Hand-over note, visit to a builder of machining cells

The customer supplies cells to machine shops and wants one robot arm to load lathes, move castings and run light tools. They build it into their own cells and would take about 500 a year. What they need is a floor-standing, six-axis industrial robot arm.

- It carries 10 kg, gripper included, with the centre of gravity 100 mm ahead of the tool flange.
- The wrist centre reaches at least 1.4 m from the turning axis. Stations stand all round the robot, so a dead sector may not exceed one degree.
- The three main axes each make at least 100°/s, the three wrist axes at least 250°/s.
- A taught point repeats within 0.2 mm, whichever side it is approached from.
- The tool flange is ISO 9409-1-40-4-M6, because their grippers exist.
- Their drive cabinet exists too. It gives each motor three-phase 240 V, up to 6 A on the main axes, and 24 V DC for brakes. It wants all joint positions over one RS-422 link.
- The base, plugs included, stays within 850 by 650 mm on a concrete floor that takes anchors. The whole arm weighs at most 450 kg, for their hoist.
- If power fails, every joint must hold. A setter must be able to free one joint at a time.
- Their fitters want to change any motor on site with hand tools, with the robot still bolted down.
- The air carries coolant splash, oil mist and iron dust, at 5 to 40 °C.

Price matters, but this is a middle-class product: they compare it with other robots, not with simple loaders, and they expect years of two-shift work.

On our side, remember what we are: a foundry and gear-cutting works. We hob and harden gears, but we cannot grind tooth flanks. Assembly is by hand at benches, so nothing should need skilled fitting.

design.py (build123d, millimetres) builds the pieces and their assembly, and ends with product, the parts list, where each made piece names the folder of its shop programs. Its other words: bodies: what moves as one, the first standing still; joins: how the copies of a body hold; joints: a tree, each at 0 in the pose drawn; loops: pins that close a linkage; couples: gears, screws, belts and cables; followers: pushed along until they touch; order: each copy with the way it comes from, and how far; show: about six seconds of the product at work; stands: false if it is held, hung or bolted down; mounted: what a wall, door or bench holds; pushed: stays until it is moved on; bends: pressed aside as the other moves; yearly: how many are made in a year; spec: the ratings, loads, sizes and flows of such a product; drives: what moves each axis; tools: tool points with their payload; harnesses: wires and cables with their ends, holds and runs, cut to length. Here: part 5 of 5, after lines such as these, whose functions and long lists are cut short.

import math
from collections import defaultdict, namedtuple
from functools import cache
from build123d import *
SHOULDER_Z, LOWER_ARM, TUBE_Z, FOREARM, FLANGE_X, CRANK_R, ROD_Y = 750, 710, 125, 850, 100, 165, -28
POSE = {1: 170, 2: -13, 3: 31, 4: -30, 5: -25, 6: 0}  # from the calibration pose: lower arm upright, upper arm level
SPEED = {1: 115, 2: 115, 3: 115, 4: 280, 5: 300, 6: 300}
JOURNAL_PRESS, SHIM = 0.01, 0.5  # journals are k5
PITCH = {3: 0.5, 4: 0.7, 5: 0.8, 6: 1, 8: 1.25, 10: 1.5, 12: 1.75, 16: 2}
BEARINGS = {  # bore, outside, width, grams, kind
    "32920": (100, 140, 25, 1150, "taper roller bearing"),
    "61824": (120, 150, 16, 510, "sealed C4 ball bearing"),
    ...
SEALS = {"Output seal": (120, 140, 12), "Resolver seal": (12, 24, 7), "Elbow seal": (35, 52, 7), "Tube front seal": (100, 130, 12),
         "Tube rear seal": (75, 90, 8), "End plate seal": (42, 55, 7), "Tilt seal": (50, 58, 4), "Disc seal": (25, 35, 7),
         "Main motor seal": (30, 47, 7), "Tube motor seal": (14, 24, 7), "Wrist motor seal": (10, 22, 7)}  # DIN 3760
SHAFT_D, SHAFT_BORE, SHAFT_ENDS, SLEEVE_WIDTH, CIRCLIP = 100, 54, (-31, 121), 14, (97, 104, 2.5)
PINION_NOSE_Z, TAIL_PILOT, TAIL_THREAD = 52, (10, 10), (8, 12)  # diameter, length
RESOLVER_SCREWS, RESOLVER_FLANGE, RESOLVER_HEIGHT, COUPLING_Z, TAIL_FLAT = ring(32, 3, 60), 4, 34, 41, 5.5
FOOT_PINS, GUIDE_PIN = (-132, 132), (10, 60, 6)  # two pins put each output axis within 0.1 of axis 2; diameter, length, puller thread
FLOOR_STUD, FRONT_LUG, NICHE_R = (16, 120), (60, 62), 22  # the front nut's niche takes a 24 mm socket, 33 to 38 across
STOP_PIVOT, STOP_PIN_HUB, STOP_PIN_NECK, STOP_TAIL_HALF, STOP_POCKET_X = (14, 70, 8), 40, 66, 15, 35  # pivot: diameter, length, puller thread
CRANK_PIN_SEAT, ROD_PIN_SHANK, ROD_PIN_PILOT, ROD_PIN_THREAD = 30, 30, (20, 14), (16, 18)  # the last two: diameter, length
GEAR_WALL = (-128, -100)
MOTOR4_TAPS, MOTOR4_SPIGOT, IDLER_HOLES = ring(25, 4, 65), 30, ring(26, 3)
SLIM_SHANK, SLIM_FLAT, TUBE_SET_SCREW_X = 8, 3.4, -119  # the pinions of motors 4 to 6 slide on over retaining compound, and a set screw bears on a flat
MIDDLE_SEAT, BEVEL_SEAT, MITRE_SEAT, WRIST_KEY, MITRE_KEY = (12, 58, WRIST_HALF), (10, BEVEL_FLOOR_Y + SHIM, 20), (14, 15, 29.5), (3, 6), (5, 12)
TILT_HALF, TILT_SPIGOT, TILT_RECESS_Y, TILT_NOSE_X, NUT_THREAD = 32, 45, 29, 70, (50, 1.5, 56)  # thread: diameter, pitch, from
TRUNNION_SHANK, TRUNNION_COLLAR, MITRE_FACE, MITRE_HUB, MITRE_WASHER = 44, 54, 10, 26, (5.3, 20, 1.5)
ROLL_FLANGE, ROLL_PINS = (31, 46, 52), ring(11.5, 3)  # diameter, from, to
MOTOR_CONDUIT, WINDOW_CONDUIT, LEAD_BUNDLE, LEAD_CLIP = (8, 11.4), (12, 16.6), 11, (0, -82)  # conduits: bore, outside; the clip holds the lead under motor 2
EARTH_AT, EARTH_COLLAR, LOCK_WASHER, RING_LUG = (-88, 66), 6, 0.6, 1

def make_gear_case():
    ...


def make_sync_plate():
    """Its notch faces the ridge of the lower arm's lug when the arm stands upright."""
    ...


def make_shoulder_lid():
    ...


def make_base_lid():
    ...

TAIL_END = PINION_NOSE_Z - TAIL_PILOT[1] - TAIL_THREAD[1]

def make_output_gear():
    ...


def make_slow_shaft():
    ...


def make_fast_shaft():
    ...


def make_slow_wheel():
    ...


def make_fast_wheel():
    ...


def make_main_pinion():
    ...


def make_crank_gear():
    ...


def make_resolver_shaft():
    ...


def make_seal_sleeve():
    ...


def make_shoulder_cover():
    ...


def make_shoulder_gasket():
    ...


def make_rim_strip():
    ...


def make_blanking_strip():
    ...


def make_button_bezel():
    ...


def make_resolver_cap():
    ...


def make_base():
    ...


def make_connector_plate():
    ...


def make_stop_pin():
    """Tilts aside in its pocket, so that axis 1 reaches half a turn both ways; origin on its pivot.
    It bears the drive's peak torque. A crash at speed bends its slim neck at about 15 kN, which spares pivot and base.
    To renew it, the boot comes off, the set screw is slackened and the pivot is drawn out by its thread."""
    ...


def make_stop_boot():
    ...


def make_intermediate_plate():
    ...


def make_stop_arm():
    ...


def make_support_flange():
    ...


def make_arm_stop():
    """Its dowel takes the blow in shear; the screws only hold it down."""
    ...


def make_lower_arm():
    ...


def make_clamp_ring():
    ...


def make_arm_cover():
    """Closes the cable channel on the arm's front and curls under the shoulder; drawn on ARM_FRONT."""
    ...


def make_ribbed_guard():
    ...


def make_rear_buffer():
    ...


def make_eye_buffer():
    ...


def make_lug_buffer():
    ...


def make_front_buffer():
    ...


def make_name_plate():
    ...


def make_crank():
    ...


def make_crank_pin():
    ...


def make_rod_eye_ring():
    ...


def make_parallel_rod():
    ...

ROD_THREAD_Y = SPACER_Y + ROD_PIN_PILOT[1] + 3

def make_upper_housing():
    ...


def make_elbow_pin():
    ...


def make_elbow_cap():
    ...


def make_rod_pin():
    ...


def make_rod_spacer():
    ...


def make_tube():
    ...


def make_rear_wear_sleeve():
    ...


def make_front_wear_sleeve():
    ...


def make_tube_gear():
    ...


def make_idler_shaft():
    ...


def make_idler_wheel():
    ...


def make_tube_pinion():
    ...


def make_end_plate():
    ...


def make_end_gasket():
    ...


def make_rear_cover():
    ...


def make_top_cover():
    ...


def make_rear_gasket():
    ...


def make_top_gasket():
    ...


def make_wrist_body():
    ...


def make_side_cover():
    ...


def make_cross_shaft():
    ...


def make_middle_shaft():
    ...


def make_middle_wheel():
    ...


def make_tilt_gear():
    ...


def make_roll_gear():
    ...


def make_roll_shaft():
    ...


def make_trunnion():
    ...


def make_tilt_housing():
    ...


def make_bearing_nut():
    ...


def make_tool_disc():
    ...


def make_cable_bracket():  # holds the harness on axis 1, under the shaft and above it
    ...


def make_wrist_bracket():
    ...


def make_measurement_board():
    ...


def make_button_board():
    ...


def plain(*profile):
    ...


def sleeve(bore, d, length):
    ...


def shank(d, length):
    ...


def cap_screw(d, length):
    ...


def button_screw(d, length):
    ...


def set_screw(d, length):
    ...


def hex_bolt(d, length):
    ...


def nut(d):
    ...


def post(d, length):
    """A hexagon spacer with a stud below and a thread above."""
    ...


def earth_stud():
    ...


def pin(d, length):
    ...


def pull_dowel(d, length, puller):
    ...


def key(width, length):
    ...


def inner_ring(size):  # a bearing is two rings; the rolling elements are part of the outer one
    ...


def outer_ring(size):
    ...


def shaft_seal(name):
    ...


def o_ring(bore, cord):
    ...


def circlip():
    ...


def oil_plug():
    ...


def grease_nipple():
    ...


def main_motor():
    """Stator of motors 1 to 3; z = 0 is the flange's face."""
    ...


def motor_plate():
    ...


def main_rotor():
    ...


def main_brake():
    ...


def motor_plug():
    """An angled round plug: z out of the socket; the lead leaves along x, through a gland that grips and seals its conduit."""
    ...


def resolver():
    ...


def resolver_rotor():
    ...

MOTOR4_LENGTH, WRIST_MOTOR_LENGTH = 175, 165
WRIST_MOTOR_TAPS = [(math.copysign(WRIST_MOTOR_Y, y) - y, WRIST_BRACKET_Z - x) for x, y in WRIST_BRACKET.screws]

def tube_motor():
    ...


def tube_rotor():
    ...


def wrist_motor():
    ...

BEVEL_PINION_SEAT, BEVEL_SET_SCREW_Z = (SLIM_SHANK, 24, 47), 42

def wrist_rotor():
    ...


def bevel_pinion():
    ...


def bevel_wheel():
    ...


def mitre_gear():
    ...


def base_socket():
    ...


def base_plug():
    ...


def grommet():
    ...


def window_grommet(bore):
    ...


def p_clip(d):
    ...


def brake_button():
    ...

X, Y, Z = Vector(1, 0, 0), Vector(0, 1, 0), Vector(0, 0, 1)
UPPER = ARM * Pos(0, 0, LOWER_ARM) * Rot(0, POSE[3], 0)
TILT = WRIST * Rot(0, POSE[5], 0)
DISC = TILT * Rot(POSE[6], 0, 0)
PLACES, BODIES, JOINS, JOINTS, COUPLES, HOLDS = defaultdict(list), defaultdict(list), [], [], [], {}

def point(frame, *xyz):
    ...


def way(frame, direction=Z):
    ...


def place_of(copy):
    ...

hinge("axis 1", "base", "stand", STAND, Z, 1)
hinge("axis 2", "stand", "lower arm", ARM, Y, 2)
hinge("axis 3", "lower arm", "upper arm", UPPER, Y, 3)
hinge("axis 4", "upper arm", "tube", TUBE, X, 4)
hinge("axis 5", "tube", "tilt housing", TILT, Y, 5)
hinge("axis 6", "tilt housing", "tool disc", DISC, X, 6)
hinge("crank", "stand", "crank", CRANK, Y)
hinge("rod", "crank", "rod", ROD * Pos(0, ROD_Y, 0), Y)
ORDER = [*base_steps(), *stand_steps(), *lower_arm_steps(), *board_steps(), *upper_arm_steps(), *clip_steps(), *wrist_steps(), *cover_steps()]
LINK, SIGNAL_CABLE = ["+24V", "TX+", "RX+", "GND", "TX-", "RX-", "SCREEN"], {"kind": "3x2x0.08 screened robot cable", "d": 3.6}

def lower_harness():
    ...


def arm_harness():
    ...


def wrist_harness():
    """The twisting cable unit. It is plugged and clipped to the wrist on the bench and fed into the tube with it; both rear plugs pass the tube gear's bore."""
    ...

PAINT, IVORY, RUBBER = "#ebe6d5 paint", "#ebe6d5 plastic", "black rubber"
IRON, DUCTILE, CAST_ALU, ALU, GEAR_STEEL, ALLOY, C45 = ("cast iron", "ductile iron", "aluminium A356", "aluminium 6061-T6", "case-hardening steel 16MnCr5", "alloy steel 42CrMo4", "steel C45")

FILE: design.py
MADE = {
    (IRON, PAINT): ["Base", "Base lid", "Gear case", "Shoulder lid", "Support flange"],
    (DUCTILE, PAINT): ["Intermediate plate", "Crank"],
    (CAST_ALU, PAINT): ["Lower arm", "Parallel rod", "Upper housing", "Tube", "Wrist body", "Resolver cap"],
    (ALU, PAINT): ["End plate", "Side cover", "Rod eye ring"],
    (ALU, "black paint"): ["Elbow cap"],
    ("aluminium 5052-H32", PAINT): ["Arm cover"],
    ("aluminium 5052-H32", "aluminium"): ["Sync plate"],
    (GEAR_STEEL, "steel"): ["Slow shaft", "Slow wheel", "Fast shaft", "Fast wheel", "Main pinion", "Tube gear", "Idler shaft", "Idler wheel", "Tube pinion",
                            "Cross shaft", "Middle shaft", "Middle wheel", "Tilt gear", "Roll gear"],
    (ALLOY, "steel"): ["Output gear", "Crank gear", "Crank pin", "Elbow pin", "Trunnion", "Roll shaft", "Tool disc"],
    (ALLOY, PAINT): ["Rod pin"],
    (C45, "steel"): ["Seal sleeve", "Rear wear sleeve", "Front wear sleeve", "Resolver shaft", "Tilt housing"],
    (C45, "blackened steel"): ["Clamp ring", "Rod spacer", "Bearing nut"],
    ("structural steel S355", PAINT): ["Stop arm", "Stop pin", "Arm stop"],
    ("mild steel S235", "zinc steel"): ["Connector plate", "Cable bracket", "Wrist bracket"],
    ("ABS", IVORY): ["Shoulder cover", "Rear cover", "Top cover", "Blanking strip", "Button bezel", "Name plate"],
    ("rubber NBR", RUBBER): ["Rim strip", "Stop boot", "Ribbed guard"],
    ("TPU", IVORY): ["Lug buffer"],
    ("rubber NBR", IVORY): ["Rear buffer", "Eye buffer", "Front buffer"],
    ("foam", IVORY): ["Shoulder gasket", "Rear gasket", "Top gasket"],
    ("cork", "cork"): ["End gasket"],
    ("FR4", "green plastic"): ["Measurement board", "Button board"],
}
PIECES = {name: {"folder": name.lower().replace(" ", "_"), "material": material, "finish": finish} for (material, finish), names in MADE.items() for name in names}
PIECES["Light elbow cap"] = {**PIECES["Elbow cap"], "finish": "light grey paint"}


def thread(male, d, start, end, pitch=None):
    return {"male": male, "d": d, "pitch": pitch or PITCH[d], "from": list(start), "to": list(end)}


PIECES["Resolver shaft"]["threads"] = [thread(True, TAIL_THREAD[0], (0, 0, TAIL_END), (0, 0, TAIL_END + TAIL_THREAD[1] - 3))]
PIECES["Main pinion"]["threads"] = [thread(False, TAIL_THREAD[0], (0, 0, TAIL_END + TAIL_THREAD[1]), (0, 0, TAIL_END - 2))]
PIECES["Rod pin"]["threads"] = [thread(True, ROD_PIN_THREAD[0], (0, 0, ROD_THREAD_Y), (0, 0, ROD_THREAD_Y + ROD_PIN_THREAD[1]))]
PIECES["Upper housing"]["threads"] = [thread(False, ROD_PIN_THREAD[0], (-CRANK_R, ROD_THREAD_Y - 3, 0), (-CRANK_R, ROD_THREAD_Y + ROD_PIN_THREAD[1] + 3, 0))]
PIECES["Bearing nut"]["threads"] = [thread(True, NUT_THREAD[0], (0, 0, NUT_THREAD[2] + 2), (0, 0, TILT_NOSE_X - 3.5), NUT_THREAD[1])]
PIECES["Tilt housing"]["threads"] = [thread(False, NUT_THREAD[0], (0, 0, TILT_NOSE_X), (0, 0, NUT_THREAD[2]), NUT_THREAD[1])]

MAIN_MOTOR = "AC servo motor 240 V, 5.5 Nm, 3000 rpm, 6 A, with oil-tight shaft seal, 24 V holding brake and angled plug with conduit gland"
TUBE_MOTOR = "AC servo motor 240 V, 1.0 Nm, 3000 rpm, 1.6 A, with oil-tight shaft seal, 24 V holding brake and resolver"
WRIST_MOTOR = "AC servo motor 240 V, 0.75 Nm, 3000 rpm, 1.2 A, with oil-tight shaft seal, 24 V holding brake and resolver"
RESOLVER_UNIT, CONNECTOR = "hollow-shaft resolver, size 21, ratio 0.5, for 2 to 7 V at 8 kHz", "heavy-duty connector size 16B, 40 poles, 250 V 10 A, bulkhead housing with hood"
PIECES |= {
    "Main motor": {"bought": MAIN_MOTOR, "finish": "black paint", "material": "steel", "grams": 5200},
    "Main rotor": {"bought": MAIN_MOTOR, "finish": "steel", "material": "steel", "grams": 2200},
    "Main brake": {"bought": MAIN_MOTOR, "finish": "dark grey paint", "material": "steel", "grams": 1100},
    "Motor plate": {"bought": MAIN_MOTOR, "finish": "aluminium", "material": "aluminium", "grams": 2},
    "Motor plug": {"bought": MAIN_MOTOR, "finish": "black plastic", "material": "zinc", "grams": 80},
    "Tube motor": {"bought": TUBE_MOTOR, "finish": "black paint", "material": "steel", "grams": 2100, "threads": [thread(False, 5, (*s, 0), (*s, -12)) for s in MOTOR4_TAPS]},
    "Tube rotor": {"bought": TUBE_MOTOR, "finish": "steel", "material": "steel", "grams": 550,
                   "threads": [thread(False, 4, *[(x, 0, GEAR_WALL[1] - TUBE_SET_SCREW_X) for x in (7, SLIM_SHANK / 2)])]},
    "Wrist motor": {"bought": WRIST_MOTOR, "finish": "black paint", "material": "steel", "grams": 1300,
                    "threads": [thread(False, 4, (*s, -WRIST_MOTOR_LENGTH), (*s, 8 - WRIST_MOTOR_LENGTH)) for s in WRIST_MOTOR_TAPS]},
    "Wrist rotor": {"bought": WRIST_MOTOR, "finish": "steel", "material": "steel", "grams": 430},
    "Resolver": {"bought": RESOLVER_UNIT, "finish": "aluminium", "material": "aluminium", "grams": 220},
    "Resolver rotor": {"bought": RESOLVER_UNIT, "finish": "steel", "material": "steel", "grams": 130,
                       "threads": [thread(False, 3, (12, 0, COUPLING_Z), (6, 0, COUPLING_Z)), thread(False, 3, (0, 12, COUPLING_Z), (0, 6, COUPLING_Z))]},
    "Base socket": {"bought": CONNECTOR, "finish": "aluminium", "material": "aluminium", "grams": 190},
    "Base plug": {"bought": CONNECTOR, "finish": "light grey paint", "material": "aluminium", "grams": 260},
    "Bevel pinion": {"bought": "hardened stock bevel gear, module 1.5, 15 teeth, bore ground to order", "finish": "steel", "material": "steel", "grams": 35,
                     "threads": [thread(False, 4, (8.5, 0, BEVEL_SET_SCREW_Z), (4, 0, BEVEL_SET_SCREW_Z))]},
    "Bevel wheel": {"bought": "hardened stock bevel gear, module 1.5, 45 teeth, bored and keyed to order", "finish": "steel", "material": "steel", "grams": 150},
    "Mitre gear": {"bought": "carburised alloy steel mitre gear, module 2, 20 teeth, lapped in pairs, bored and keyed to order", "finish": "steel", "material": "steel", "grams": 75},
    "Sleeve O ring": {"bought": "ORING 100x2"},
    "Circlip": {"bought": "flat wire circlip SW 100 x 2.5", "finish": "blackened steel", "material": "spring steel", "grams": 21, "flexible": True},
    "Oil plug": {"bought": "magnetic screw plug DIN 908 M10x1 with captive sealing ring", "finish": "zinc steel", "material": "steel", "grams": 7, "threads": [thread(True, 10, (0, 0, 0), (0, 0, -8), 1)]},
    "Floor stud": {"bought": "ROD M16x120"},
    "Guide pin": {"bought": "hardened pull dowel DIN 7979 D 10 m6 x 60, tapped for a puller", "finish": "steel", "material": "steel", "grams": 34},
    "Stop pivot": {"bought": "hardened pull dowel DIN 7979 D 14 m6 x 70, tapped for a puller", "finish": "steel", "material": "steel", "grams": 79},
    "Wide washer M5": {"bought": "washer DIN 522 5.3 x 20 x 1.5", "finish": "zinc steel", "material": "steel", "grams": 3.4},
    "Wide washer M8": {"bought": "washer DIN 522 8.4 x 30 x 2", "finish": "zinc steel", "material": "steel", "grams": 10},
    "Earth stud": {"bought": "double-ended earth stud M5 with hexagon collar", "finish": "zinc steel", "material": "steel", "grams": 7,
                   "threads": [thread(True, 5, (0, 0, 0), (0, 0, -7)), thread(True, 5, (0, 0, EARTH_COLLAR), (0, 0, EARTH_COLLAR + 9))]},
    "Lock washer M5": {"bought": "serrated lock washer DIN 6798 A 5.3", "finish": "zinc steel", "material": "spring steel", "grams": 0.3},
    "Preload shim": {"bought": "shim ring 70 x 79 x 0.5, picked for 0.02 to 0.06 of preload", "finish": "steel", "material": "steel", "grams": 4},
    "Output shim": {"bought": "shim ring 100 x 112 x 0.5, picked for 0.03 to 0.08 of preload", "finish": "steel", "material": "steel", "grams": 8},
    "Elbow shim": {"bought": "shim ring DIN 988 25 x 35 x 0.5, picked for 0.02 to 0.05 of preload", "finish": "steel", "material": "steel", "grams": 2},
    "Mitre shim": {"bought": "shim ring 14 x 26 x 0.5, picked for 0.02 of backlash", "finish": "steel", "material": "steel", "grams": 1.5},
    "Bevel shim": {"bought": "shim ring 8 x 12 x 0.5, picked for 0.1 of backlash or 0.02 of end float", "finish": "steel", "material": "steel", "grams": 0.25},
    "Tilt shim": {"bought": "shim ring 60 x 65 x 0.5, picked for 0 to 0.02 of end play", "finish": "steel", "material": "steel", "grams": 2},
    "Elbow ring": {"bought": "Nilos sealing ring 30205 JV, clamped by the outer ring", "finish": "zinc steel", "material": "steel", "grams": 5},
    "Grease nipple": {"bought": "funnel grease nipple DIN 3405 M6", "finish": "zinc steel", "material": "steel", "grams": 2, "threads": [thread(True, 6, (0, 0, 0), (0, 0, -5))]},
    "Grommet": {"bought": "push-in cable grommet for a 10 mm hole", "finish": RUBBER, "material": "rubber NBR", "grams": 1},
    "Cable grommet": {"bought": "slit sealing grommet for a 36 mm hole and a 3.6 mm cable", "finish": IVORY, "material": "rubber NBR", "grams": 16},
    "Conduit grommet": {"bought": "slit sealing grommet for a 36 mm hole and a size 12 corrugated conduit", "finish": IVORY, "material": "rubber NBR", "grams": 14},
    "Brake button": {"bought": "board-mounted push button, 24 V 3 A", "finish": "black plastic", "material": "PA6", "grams": 4},
}
for name, (bore, outside, width) in SEALS.items():
    PIECES[name] = {"bought": f"radial shaft seal DIN 3760 {bore}x{outside}x{width}", "finish": RUBBER, "material": "rubber NBR", "grams": round(outside * width / 18)}
for name, unit in (("Main motor seal", MAIN_MOTOR), ("Tube motor seal", TUBE_MOTOR), ("Wrist motor seal", WRIST_MOTOR)):
    PIECES[name]["bought"] = unit
for size, (bore, outside, width, grams, kind) in BEARINGS.items():
    for part_name, share in (("inner", 0.25), ("outer", 0.75)):
        PIECES[f"Bearing {size} {part_name}"] = {"bought": f"{kind} {size}, {bore}x{outside}x{width}", "finish": "steel", "material": "bearing steel 100Cr6", "grams": round(share * grams)}
STANDARDS = {"Screw": "ISO4762", "Bolt": "ISO4017", "Button screw": "ISO7380", "Set screw": "ISO4026", "Nut": "ISO4032", "Washer": "ISO7089", "Dowel": "ISO2338"}
PAINTED_OVER = ["Button screw M5x8", "Bolt M8x30", "Screw M8x60", "Bolt M12x65", "Washer M12", "Screw M10x30", "Screw M10x25", "Screw M5x25"]
for name in PLACES:
    kind, _, size = name.rpartition(" ")
    if kind in STANDARDS:
        PIECES[name] = {"bought": f"{STANDARDS[kind]} {size}", **({"finish": PAINT} if name in PAINTED_OVER else {})}
    elif kind in ("Key", "Roll pin"):
        PIECES[name] = {"bought": ("parallel key DIN 6885 " if kind == "Key" else "spring pin ISO 8752 ") + size, "finish": "steel", "material": "steel"}
    elif kind == "Cable clip":
        PIECES[name] = {"bought": f"rubber-lined P-clip DIN 3016, {size} mm", "finish": "zinc steel", "material": "steel", "grams": 9}
    elif kind == "Post":
        d, length = map(int, size[1:].split("x"))
        PIECES[name] = {"bought": f"hexagon spacer {size}, male and female", "finish": "zinc steel", "material": "steel",
                        "threads": [thread(True, d, (0, 0, 0), (0, 0, -7)), thread(False, d, (0, 0, length), (0, 0, length - 9))]}


def drive(axis, motor, number, rated, peak, **more):
    return {"joint": f"axis {axis}", "by": [f"{motor} motor-{number}", f"{motor} rotor-{number}"], "rated": rated, "peak": peak, "speed": SPEED[axis], "brake": True, **more}


def move(seconds, *angles):
    return {"move": {f"axis {n}": angle - POSE[n] for n, angle in enumerate(angles, 1)}, "seconds": seconds}


if __name__ == "__main__":
    assembly = Compound(children=[
        *[at * make_base() for at in PLACES["Base"]],  # Base
        *[at * make_base_lid() for at in PLACES["Base lid"]],  # Base lid
        *[at * make_output_gear() for at in PLACES["Output gear"]],  # Output gear
        *[at * make_slow_shaft() for at in PLACES["Slow shaft"]],  # Slow shaft
        *[at * make_slow_wheel() for at in PLACES["Slow wheel"]],  # Slow wheel
        *[at * make_fast_shaft() for at in PLACES["Fast shaft"]],  # Fast shaft
        *[at * make_fast_wheel() for at in PLACES["Fast wheel"]],  # Fast wheel
        *[at * make_main_pinion() for at in PLACES["Main pinion"]],  # Main pinion
        *[at * make_seal_sleeve() for at in PLACES["Seal sleeve"]],  # Seal sleeve
        *[at * make_cable_bracket() for at in PLACES["Cable bracket"]],  # Cable bracket
        *[at * make_stop_pin() for at in PLACES["Stop pin"]],  # Stop pin
        *[at * pull_dowel(*STOP_PIVOT) for at in PLACES["Stop pivot"]],  # Stop pivot
        *[at * make_stop_boot() for at in PLACES["Stop boot"]],  # Stop boot
        *[at * make_connector_plate() for at in PLACES["Connector plate"]],  # Connector plate
        *[at * make_resolver_cap() for at in PLACES["Resolver cap"]],  # Resolver cap
        *[at * make_intermediate_plate() for at in PLACES["Intermediate plate"]],  # Intermediate plate
        *[at * make_stop_arm() for at in PLACES["Stop arm"]],  # Stop arm
        *[at * make_gear_case() for at in PLACES["Gear case"]],  # Gear case
        *[at * make_shoulder_lid() for at in PLACES["Shoulder lid"]],  # Shoulder lid
        *[at * make_lower_arm() for at in PLACES["Lower arm"]],  # Lower arm
        *[at * make_support_flange() for at in PLACES["Support flange"]],  # Support flange
        *[at * make_lug_buffer() for at in PLACES["Lug buffer"]],  # Lug buffer
        *[at * make_rear_buffer() for at in PLACES["Rear buffer"]],  # Rear buffer
        *[at * make_clamp_ring() for at in PLACES["Clamp ring"]],  # Clamp ring
        *[at * make_arm_stop() for at in PLACES["Arm stop"]],  # Arm stop
        *[at * make_crank() for at in PLACES["Crank"]],  # Crank
        *[at * make_crank_pin() for at in PLACES["Crank pin"]],  # Crank pin
        *[at * make_parallel_rod() for at in PLACES["Parallel rod"]],  # Parallel rod
        *[at * make_rod_pin() for at in PLACES["Rod pin"]],  # Rod pin
        *[at * make_rod_eye_ring() for at in PLACES["Rod eye ring"]],  # Rod eye ring
        *[at * make_button_board() for at in PLACES["Button board"]],  # Button board
        *[at * make_measurement_board() for at in PLACES["Measurement board"]],  # Measurement board
        *[at * make_upper_housing() for at in PLACES["Upper housing"]],  # Upper housing
        *[at * make_tube() for at in PLACES["Tube"]],  # Tube
        *[at * make_tube_gear() for at in PLACES["Tube gear"]],  # Tube gear
        *[at * make_end_plate() for at in PLACES["End plate"]],  # End plate
        *[at * make_idler_shaft() for at in PLACES["Idler shaft"]],  # Idler shaft
        *[at * make_idler_wheel() for at in PLACES["Idler wheel"]],  # Idler wheel
        *[at * make_tube_pinion() for at in PLACES["Tube pinion"]],  # Tube pinion
        *[at * make_end_gasket() for at in PLACES["End gasket"]],  # End gasket
        *[at * make_elbow_pin() for at in PLACES["Elbow pin"]],  # Elbow pin
        *[at * make_rod_spacer() for at in PLACES["Rod spacer"]],  # Rod spacer
        *[at * make_elbow_cap() for at in PLACES["Elbow cap"]],  # Elbow cap
        *[at * make_elbow_cap() for at in PLACES["Light elbow cap"]],  # Light elbow cap
        *[at * make_wrist_body() for at in PLACES["Wrist body"]],  # Wrist body
        *[at * make_tilt_housing() for at in PLACES["Tilt housing"]],  # Tilt housing
        *[at * make_tool_disc() for at in PLACES["Tool disc"]],  # Tool disc
        *[at * make_bearing_nut() for at in PLACES["Bearing nut"]],  # Bearing nut
        *[at * make_tilt_gear() for at in PLACES["Tilt gear"]],  # Tilt gear
        *[at * make_trunnion() for at in PLACES["Trunnion"]],  # Trunnion
        *[at * make_roll_shaft() for at in PLACES["Roll shaft"]],  # Roll shaft
        *[at * make_roll_gear() for at in PLACES["Roll gear"]],  # Roll gear
        *[at * make_side_cover() for at in PLACES["Side cover"]],  # Side cover
        *[at * make_middle_shaft() for at in PLACES["Middle shaft"]],  # Middle shaft
        *[at * make_middle_wheel() for at in PLACES["Middle wheel"]],  # Middle wheel
        *[at * make_cross_shaft() for at in PLACES["Cross shaft"]],  # Cross shaft
        *[at * make_wrist_bracket() for at in PLACES["Wrist bracket"]],  # Wrist bracket
        *[at * make_shoulder_cover() for at in PLACES["Shoulder cover"]],  # Shoulder cover
        *[at * make_rim_strip() for at in PLACES["Rim strip"]],  # Rim strip
        *[at * make_blanking_strip() for at in PLACES["Blanking strip"]],  # Blanking strip
        *[at * make_button_bezel() for at in PLACES["Button bezel"]],  # Button bezel
        *[at * make_ribbed_guard() for at in PLACES["Ribbed guard"]],  # Ribbed guard
        *[at * make_arm_cover() for at in PLACES["Arm cover"]],  # Arm cover
        *[at * make_front_buffer() for at in PLACES["Front buffer"]],  # Front buffer
        *[at * make_name_plate() for at in PLACES["Name plate"]],  # Name plate
        *[at * make_rear_cover() for at in PLACES["Rear cover"]],  # Rear cover
        *[at * make_top_cover() for at in PLACES["Top cover"]],  # Top cover
        *[at * make_shoulder_gasket() for at in PLACES["Shoulder gasket"]],  # Shoulder gasket
        *[at * make_rear_gasket() for at in PLACES["Rear gasket"]],  # Rear gasket
        *[at * make_top_gasket() for at in PLACES["Top gasket"]],  # Top gasket
        *[at * make_sync_plate() for at in PLACES["Sync plate"]],  # Sync plate
        *[at * make_crank_gear() for at in PLACES["Crank gear"]],  # Crank gear
        *[at * make_resolver_shaft() for at in PLACES["Resolver shaft"]],  # Resolver shaft
        *[at * make_eye_buffer() for at in PLACES["Eye buffer"]],  # Eye buffer
        *[at * make_rear_wear_sleeve() for at in PLACES["Rear wear sleeve"]],  # Rear wear sleeve
        *[at * make_front_wear_sleeve() for at in PLACES["Front wear sleeve"]],  # Front wear sleeve
        *[at * base_plug() for at in PLACES["Base plug"]],  # Base plug
        *[at * base_socket() for at in PLACES["Base socket"]],  # Base socket
        *[at * inner_ring("3002") for at in PLACES["Bearing 3002 inner"]],  # Bearing 3002 inner
        *[at * outer_ring("3002") for at in PLACES["Bearing 3002 outer"]],  # Bearing 3002 outer
        *[at * inner_ring("NNF5005") for at in PLACES["Bearing NNF5005 inner"]],  # Bearing NNF5005 inner
        *[at * outer_ring("NNF5005") for at in PLACES["Bearing NNF5005 outer"]],  # Bearing NNF5005 outer
        *[at * inner_ring("30205") for at in PLACES["Bearing 30205 inner"]],  # Bearing 30205 inner
        *[at * outer_ring("30205") for at in PLACES["Bearing 30205 outer"]],  # Bearing 30205 outer
        *[at * inner_ring("3204") for at in PLACES["Bearing 3204 inner"]],  # Bearing 3204 inner
        *[at * outer_ring("3204") for at in PLACES["Bearing 3204 outer"]],  # Bearing 3204 outer
        *[at * inner_ring("32920") for at in PLACES["Bearing 32920 inner"]],  # Bearing 32920 inner
        *[at * outer_ring("32920") for at in PLACES["Bearing 32920 outer"]],  # Bearing 32920 outer
        *[at * inner_ring("6000") for at in PLACES["Bearing 6000 inner"]],  # Bearing 6000 inner
        *[at * outer_ring("6000") for at in PLACES["Bearing 6000 outer"]],  # Bearing 6000 outer
        *[at * inner_ring("608") for at in PLACES["Bearing 608 inner"]],  # Bearing 608 inner
        *[at * outer_ring("608") for at in PLACES["Bearing 608 outer"]],  # Bearing 608 outer
        *[at * inner_ring("609") for at in PLACES["Bearing 609 inner"]],  # Bearing 609 inner
        *[at * outer_ring("609") for at in PLACES["Bearing 609 outer"]],  # Bearing 609 outer
        *[at * inner_ring("61810") for at in PLACES["Bearing 61810 inner"]],  # Bearing 61810 inner
        *[at * outer_ring("61810") for at in PLACES["Bearing 61810 outer"]],  # Bearing 61810 outer
        *[at * inner_ring("61824") for at in PLACES["Bearing 61824 inner"]],  # Bearing 61824 inner
        *[at * outer_ring("61824") for at in PLACES["Bearing 61824 outer"]],  # Bearing 61824 outer
        *[at * inner_ring("61914") for at in PLACES["Bearing 61914 inner"]],  # Bearing 61914 inner
        *[at * outer_ring("61914") for at in PLACES["Bearing 61914 outer"]],  # Bearing 61914 outer
        *[at * inner_ring("61918") for at in PLACES["Bearing 61918 inner"]],  # Bearing 61918 inner
        *[at * outer_ring("61918") for at in PLACES["Bearing 61918 outer"]],  # Bearing 61918 outer
        *[at * inner_ring("6202") for at in PLACES["Bearing 6202 inner"]],  # Bearing 6202 inner
        *[at * outer_ring("6202") for at in PLACES["Bearing 6202 outer"]],  # Bearing 6202 outer
        *[at * inner_ring("NJ205") for at in PLACES["Bearing NJ205 inner"]],  # Bearing NJ205 inner
        *[at * outer_ring("NJ205") for at in PLACES["Bearing NJ205 outer"]],  # Bearing NJ205 outer
        *[at * bevel_pinion() for at in PLACES["Bevel pinion"]],  # Bevel pinion
        *[at * sleeve(8.1, 12, SHIM) for at in PLACES["Bevel shim"]],  # Bevel shim
        *[at * bevel_wheel() for at in PLACES["Bevel wheel"]],  # Bevel wheel
        *[at * hex_bolt(12, 45) for at in PLACES["Bolt M12x45"]],  # Bolt M12x45
        *[at * hex_bolt(12, 65) for at in PLACES["Bolt M12x65"]],  # Bolt M12x65
        *[at * hex_bolt(8, 30) for at in PLACES["Bolt M8x30"]],  # Bolt M8x30
        *[at * brake_button() for at in PLACES["Brake button"]],  # Brake button
        *[at * button_screw(5, 10) for at in PLACES["Button screw M5x10"]],  # Button screw M5x10
        *[at * button_screw(5, 16) for at in PLACES["Button screw M5x16"]],  # Button screw M5x16
        *[at * button_screw(5, 8) for at in PLACES["Button screw M5x8"]],  # Button screw M5x8
        *[at * p_clip(10) for at in PLACES["Cable clip 10"]],  # Cable clip 10
        *[at * p_clip(11) for at in PLACES["Cable clip 11"]],  # Cable clip 11
        *[at * p_clip(14) for at in PLACES["Cable clip 14"]],  # Cable clip 14
        *[at * p_clip(8) for at in PLACES["Cable clip 8"]],  # Cable clip 8
        *[at * circlip() for at in PLACES["Circlip"]],  # Circlip
        *[at * shaft_seal("Disc seal") for at in PLACES["Disc seal"]],  # Disc seal
        *[at * pin(12, 32) for at in PLACES["Dowel 12x32"]],  # Dowel 12x32
        *[at * pin(4, 10) for at in PLACES["Dowel 4x10"]],  # Dowel 4x10
        *[at * pin(6, 16) for at in PLACES["Dowel 6x16"]],  # Dowel 6x16

        *[at * pin(8, 20) for at in PLACES["Dowel 8x20"]],  # Dowel 8x20
        *[at * earth_stud() for at in PLACES["Earth stud"]],  # Earth stud
        *[at * sleeve(30, 51.8, 0.5) for at in PLACES["Elbow ring"]],  # Elbow ring
        *[at * shaft_seal("Elbow seal") for at in PLACES["Elbow seal"]],  # Elbow seal
        *[at * sleeve(25.1, 34.8, SHIM) for at in PLACES["Elbow shim"]],  # Elbow shim
        *[at * shaft_seal("End plate seal") for at in PLACES["End plate seal"]],  # End plate seal
        *[at * plain(*shank(*FLOOR_STUD), (0, 0)) for at in PLACES["Floor stud"]],  # Floor stud
        *[at * grease_nipple() for at in PLACES["Grease nipple"]],  # Grease nipple
        *[at * grommet() for at in PLACES["Grommet"]],  # Grommet
        *[at * window_grommet(SIGNAL_CABLE["d"]) for at in PLACES["Cable grommet"]],  # Cable grommet
        *[at * window_grommet(WINDOW_CONDUIT[1]) for at in PLACES["Conduit grommet"]],  # Conduit grommet
        *[at * pull_dowel(*GUIDE_PIN) for at in PLACES["Guide pin"]],  # Guide pin
        *[at * key(3, 6) for at in PLACES["Key 3x6"]],  # Key 3x6
        *[at * key(4, 10) for at in PLACES["Key 4x10"]],  # Key 4x10
        *[at * key(5, 12) for at in PLACES["Key 5x12"]],  # Key 5x12
        *[at * key(5, 18) for at in PLACES["Key 5x18"]],  # Key 5x18
        *[at * key(8, 18) for at in PLACES["Key 8x18"]],  # Key 8x18
        *[at * sleeve(5.3, 10, LOCK_WASHER) for at in PLACES["Lock washer M5"]],  # Lock washer M5
        *[at * main_brake() for at in PLACES["Main brake"]],  # Main brake
        *[at * main_motor() for at in PLACES["Main motor"]],  # Main motor
        *[at * shaft_seal("Main motor seal") for at in PLACES["Main motor seal"]],  # Main motor seal
        *[at * main_rotor() for at in PLACES["Main rotor"]],  # Main rotor
        *[at * mitre_gear() for at in PLACES["Mitre gear"]],  # Mitre gear
        *[at * sleeve(MITRE_SEAT[0] + 0.2, MITRE_HUB, SHIM) for at in PLACES["Mitre shim"]],  # Mitre shim
        *[at * motor_plug() for at in PLACES["Motor plug"]],  # Motor plug
        *[at * motor_plate() for at in PLACES["Motor plate"]],  # Motor plate
        *[at * nut(16) for at in PLACES["Nut M16"]],  # Nut M16
        *[at * nut(5) for at in PLACES["Nut M5"]],  # Nut M5
        *[at * nut(8) for at in PLACES["Nut M8"]],  # Nut M8
        *[at * oil_plug() for at in PLACES["Oil plug"]],  # Oil plug
        *[at * shaft_seal("Output seal") for at in PLACES["Output seal"]],  # Output seal
        *[at * sleeve(100.2, 112, SHIM) for at in PLACES["Output shim"]],  # Output shim
        *[at * post(4, 60) for at in PLACES["Post M4x60"]],  # Post M4x60
        *[at * post(5, 12) for at in PLACES["Post M5x12"]],  # Post M5x12
        *[at * post(5, 16) for at in PLACES["Post M5x16"]],  # Post M5x16
        *[at * post(5, 30) for at in PLACES["Post M5x30"]],  # Post M5x30
        *[at * post(5, 45) for at in PLACES["Post M5x45"]],  # Post M5x45
        *[at * post(5, 60) for at in PLACES["Post M5x60"]],  # Post M5x60
        *[at * post(5, 80) for at in PLACES["Post M5x80"]],  # Post M5x80
        *[at * sleeve(70.2, 79, SHIM) for at in PLACES["Preload shim"]],  # Preload shim
        *[at * resolver() for at in PLACES["Resolver"]],  # Resolver
        *[at * resolver_rotor() for at in PLACES["Resolver rotor"]],  # Resolver rotor
        *[at * shaft_seal("Resolver seal") for at in PLACES["Resolver seal"]],  # Resolver seal
        *[at * sleeve(6, 10, 24) for at in PLACES["Roll pin 10x24"]],  # Roll pin 10x24
        *[at * sleeve(2.4, 4, 10) for at in PLACES["Roll pin 4x10"]],  # Roll pin 4x10
        *[at * sleeve(3, 5, 20) for at in PLACES["Roll pin 5x20"]],  # Roll pin 5x20
        *[at * cap_screw(10, 180) for at in PLACES["Screw M10x180"]],  # Screw M10x180
        *[at * cap_screw(10, 25) for at in PLACES["Screw M10x25"]],  # Screw M10x25
        *[at * cap_screw(10, 30) for at in PLACES["Screw M10x30"]],  # Screw M10x30
        *[at * cap_screw(12, 45) for at in PLACES["Screw M12x45"]],  # Screw M12x45
        *[at * cap_screw(4, 12) for at in PLACES["Screw M4x12"]],  # Screw M4x12
        *[at * cap_screw(4, 16) for at in PLACES["Screw M4x16"]],  # Screw M4x16
        *[at * cap_screw(4, 8) for at in PLACES["Screw M4x8"]],  # Screw M4x8
        *[at * cap_screw(5, 10) for at in PLACES["Screw M5x10"]],  # Screw M5x10
        *[at * cap_screw(5, 12) for at in PLACES["Screw M5x12"]],  # Screw M5x12
        *[at * cap_screw(5, 16) for at in PLACES["Screw M5x16"]],  # Screw M5x16
        *[at * cap_screw(5, 25) for at in PLACES["Screw M5x25"]],  # Screw M5x25
        *[at * cap_screw(5, 30) for at in PLACES["Screw M5x30"]],  # Screw M5x30
        *[at * cap_screw(5, 8) for at in PLACES["Screw M5x8"]],  # Screw M5x8
        *[at * cap_screw(6, 16) for at in PLACES["Screw M6x16"]],  # Screw M6x16
        *[at * cap_screw(6, 20) for at in PLACES["Screw M6x20"]],  # Screw M6x20
        *[at * cap_screw(6, 25) for at in PLACES["Screw M6x25"]],  # Screw M6x25
        *[at * cap_screw(8, 100) for at in PLACES["Screw M8x100"]],  # Screw M8x100
        *[at * button_screw(8, 16) for at in PLACES["Button screw M8x16"]],  # Button screw M8x16
        *[at * cap_screw(8, 25) for at in PLACES["Screw M8x25"]],  # Screw M8x25
        *[at * cap_screw(8, 60) for at in PLACES["Screw M8x60"]],  # Screw M8x60
        *[at * set_screw(3, 6) for at in PLACES["Set screw M3x6"]],  # Set screw M3x6
        *[at * set_screw(4, 4) for at in PLACES["Set screw M4x4"]],  # Set screw M4x4
        *[at * set_screw(4, 5) for at in PLACES["Set screw M4x5"]],  # Set screw M4x5
        *[at * o_ring(SHAFT_D, 2) for at in PLACES["Sleeve O ring"]],  # Sleeve O ring
        *[at * shaft_seal("Tilt seal") for at in PLACES["Tilt seal"]],  # Tilt seal
        *[at * sleeve(60, 64.8, SHIM) for at in PLACES["Tilt shim"]],  # Tilt shim
        *[at * shaft_seal("Tube front seal") for at in PLACES["Tube front seal"]],  # Tube front seal
        *[at * tube_motor() for at in PLACES["Tube motor"]],  # Tube motor
        *[at * shaft_seal("Tube motor seal") for at in PLACES["Tube motor seal"]],  # Tube motor seal
        *[at * shaft_seal("Tube rear seal") for at in PLACES["Tube rear seal"]],  # Tube rear seal
        *[at * tube_rotor() for at in PLACES["Tube rotor"]],  # Tube rotor
        *[at * sleeve(13, 24, 2.5) for at in PLACES["Washer M12"]],  # Washer M12
        *[at * sleeve(17, 30, 3) for at in PLACES["Washer M16"]],  # Washer M16
        *[at * sleeve(*MITRE_WASHER) for at in PLACES["Wide washer M5"]],  # Wide washer M5
        *[at * sleeve(8.4, 30, 2) for at in PLACES["Wide washer M8"]],  # Wide washer M8
        *[at * wrist_motor() for at in PLACES["Wrist motor"]],  # Wrist motor
        *[at * shaft_seal("Wrist motor seal") for at in PLACES["Wrist motor seal"]],  # Wrist motor seal
        *[at * wrist_rotor() for at in PLACES["Wrist rotor"]],  # Wrist rotor
    ])

product = {
    "name": "IRB 2000 six-axis industrial robot",
    "yearly": 500,
    "pieces": PIECES,
    "bodies": dict(BODIES),
    "joins": JOINS,
    "joints": JOINTS,
    "loops": [{"between": ["rod", "upper arm"], "at": point(UPPER, -CRANK_R, ROD_Y, 0), "axis": way(UPPER, Y)},
              {"between": ["roll shaft", "roll gear"], "at": point(place_of("Roll shaft-1"), *ROLL_PINS[0], ROLL_FLANGE[2] + 2), "axis": way(TILT, Y)}],
    "couples": COUPLES,
    "followers": [{"joint": "stop pin", "between": ["Stop pin-1", "Stop arm-1"], "pushed": True}],
    "bends": [["Stop boot-1", "Stop pin-1"]],
    "drives": [drive(1, "Main", 1, 790, 1700), drive(2, "Main", 2, 790, 1700), drive(3, "Main", 3, 790, 1700, **{"with": "axis 2"}),
               drive(4, "Tube", 1, 55, 140), drive(5, "Wrist", 1, 40, 90), drive(6, "Wrist", 2, 18, 36, **{"with": "axis 5"})],
    "tools": [{"on": "Tool disc-1", "at": point(DISC, FLANGE_X, 0, 0), "payload_kg": 10}],
    "order": ORDER,
    # Rails, all from the cabinet, whose two stop chains open the motor contactors and drop RELEASE:
    #   U, V, W 1-3: one drive each, 240 V, 6 A; U, V, W 4-6: 240 V, 1.6, 1.2 and 1.2 A; PE beside each (power socket, pins 1-24) and to the base's stud (pin 28)
    #   RELEASE and +24B against 0VB: 24 V, 2.25 A for the brakes, fused in the cabinet (power socket, pins 25-27); a back-up unit beside the cabinet keeps +24B alone going in a power cut
    #   +24V against GND: 24 V, 0.3 A for the measurement board, J4 (signal socket, with RS-422); its battery keeps processor and excitation going
    # Motors 1-3: lower harness. Motors 4-6: lower harness, plug pair under cover 3, arm harness. All of axes 5 and 6 goes on by two plug pairs under the rear cover and the wrist harness.
    # Brakes 1-3: button board J1, lower harness. Brakes 4-6: button board J2, arm harness. The six release buttons stand on that board.
    # Resolvers 1-3: measurement board J1, lower harness. Resolvers 4-6: measurement board J2, arm harness; a screened cable each.
    # Every screen has its own pin in every plug, and is earthed through the screws of the measurement board.
    "harnesses": [lower_harness(), arm_harness(), wrist_harness()],
    "show": [move(1.8, 20, 10, 10, 0, 70, 0), move(0.8, 20, 50, 5, 0, 35, 90), move(0.8, 20, 5, -20, 0, 105, 90), move(1.3, -60, 35, -15, 170, -70, -120),
             move(2.2, *POSE.values())],
    "stands": False,
    "mounted": ["Base-1", "Floor stud-1", "Floor stud-2", "Floor stud-3"],  # the studs are anchors that go on into the concrete; they end at the floor
    "spec": {"grams": 400000, "mates": [["Tool disc-1", "PCD 40"]], "loads": [{"on": "Tool disc-1", "newtons": 100, "at": point(DISC, FLANGE_X + 100, 0, 0), "way": [0, 0, -1]}]},
}
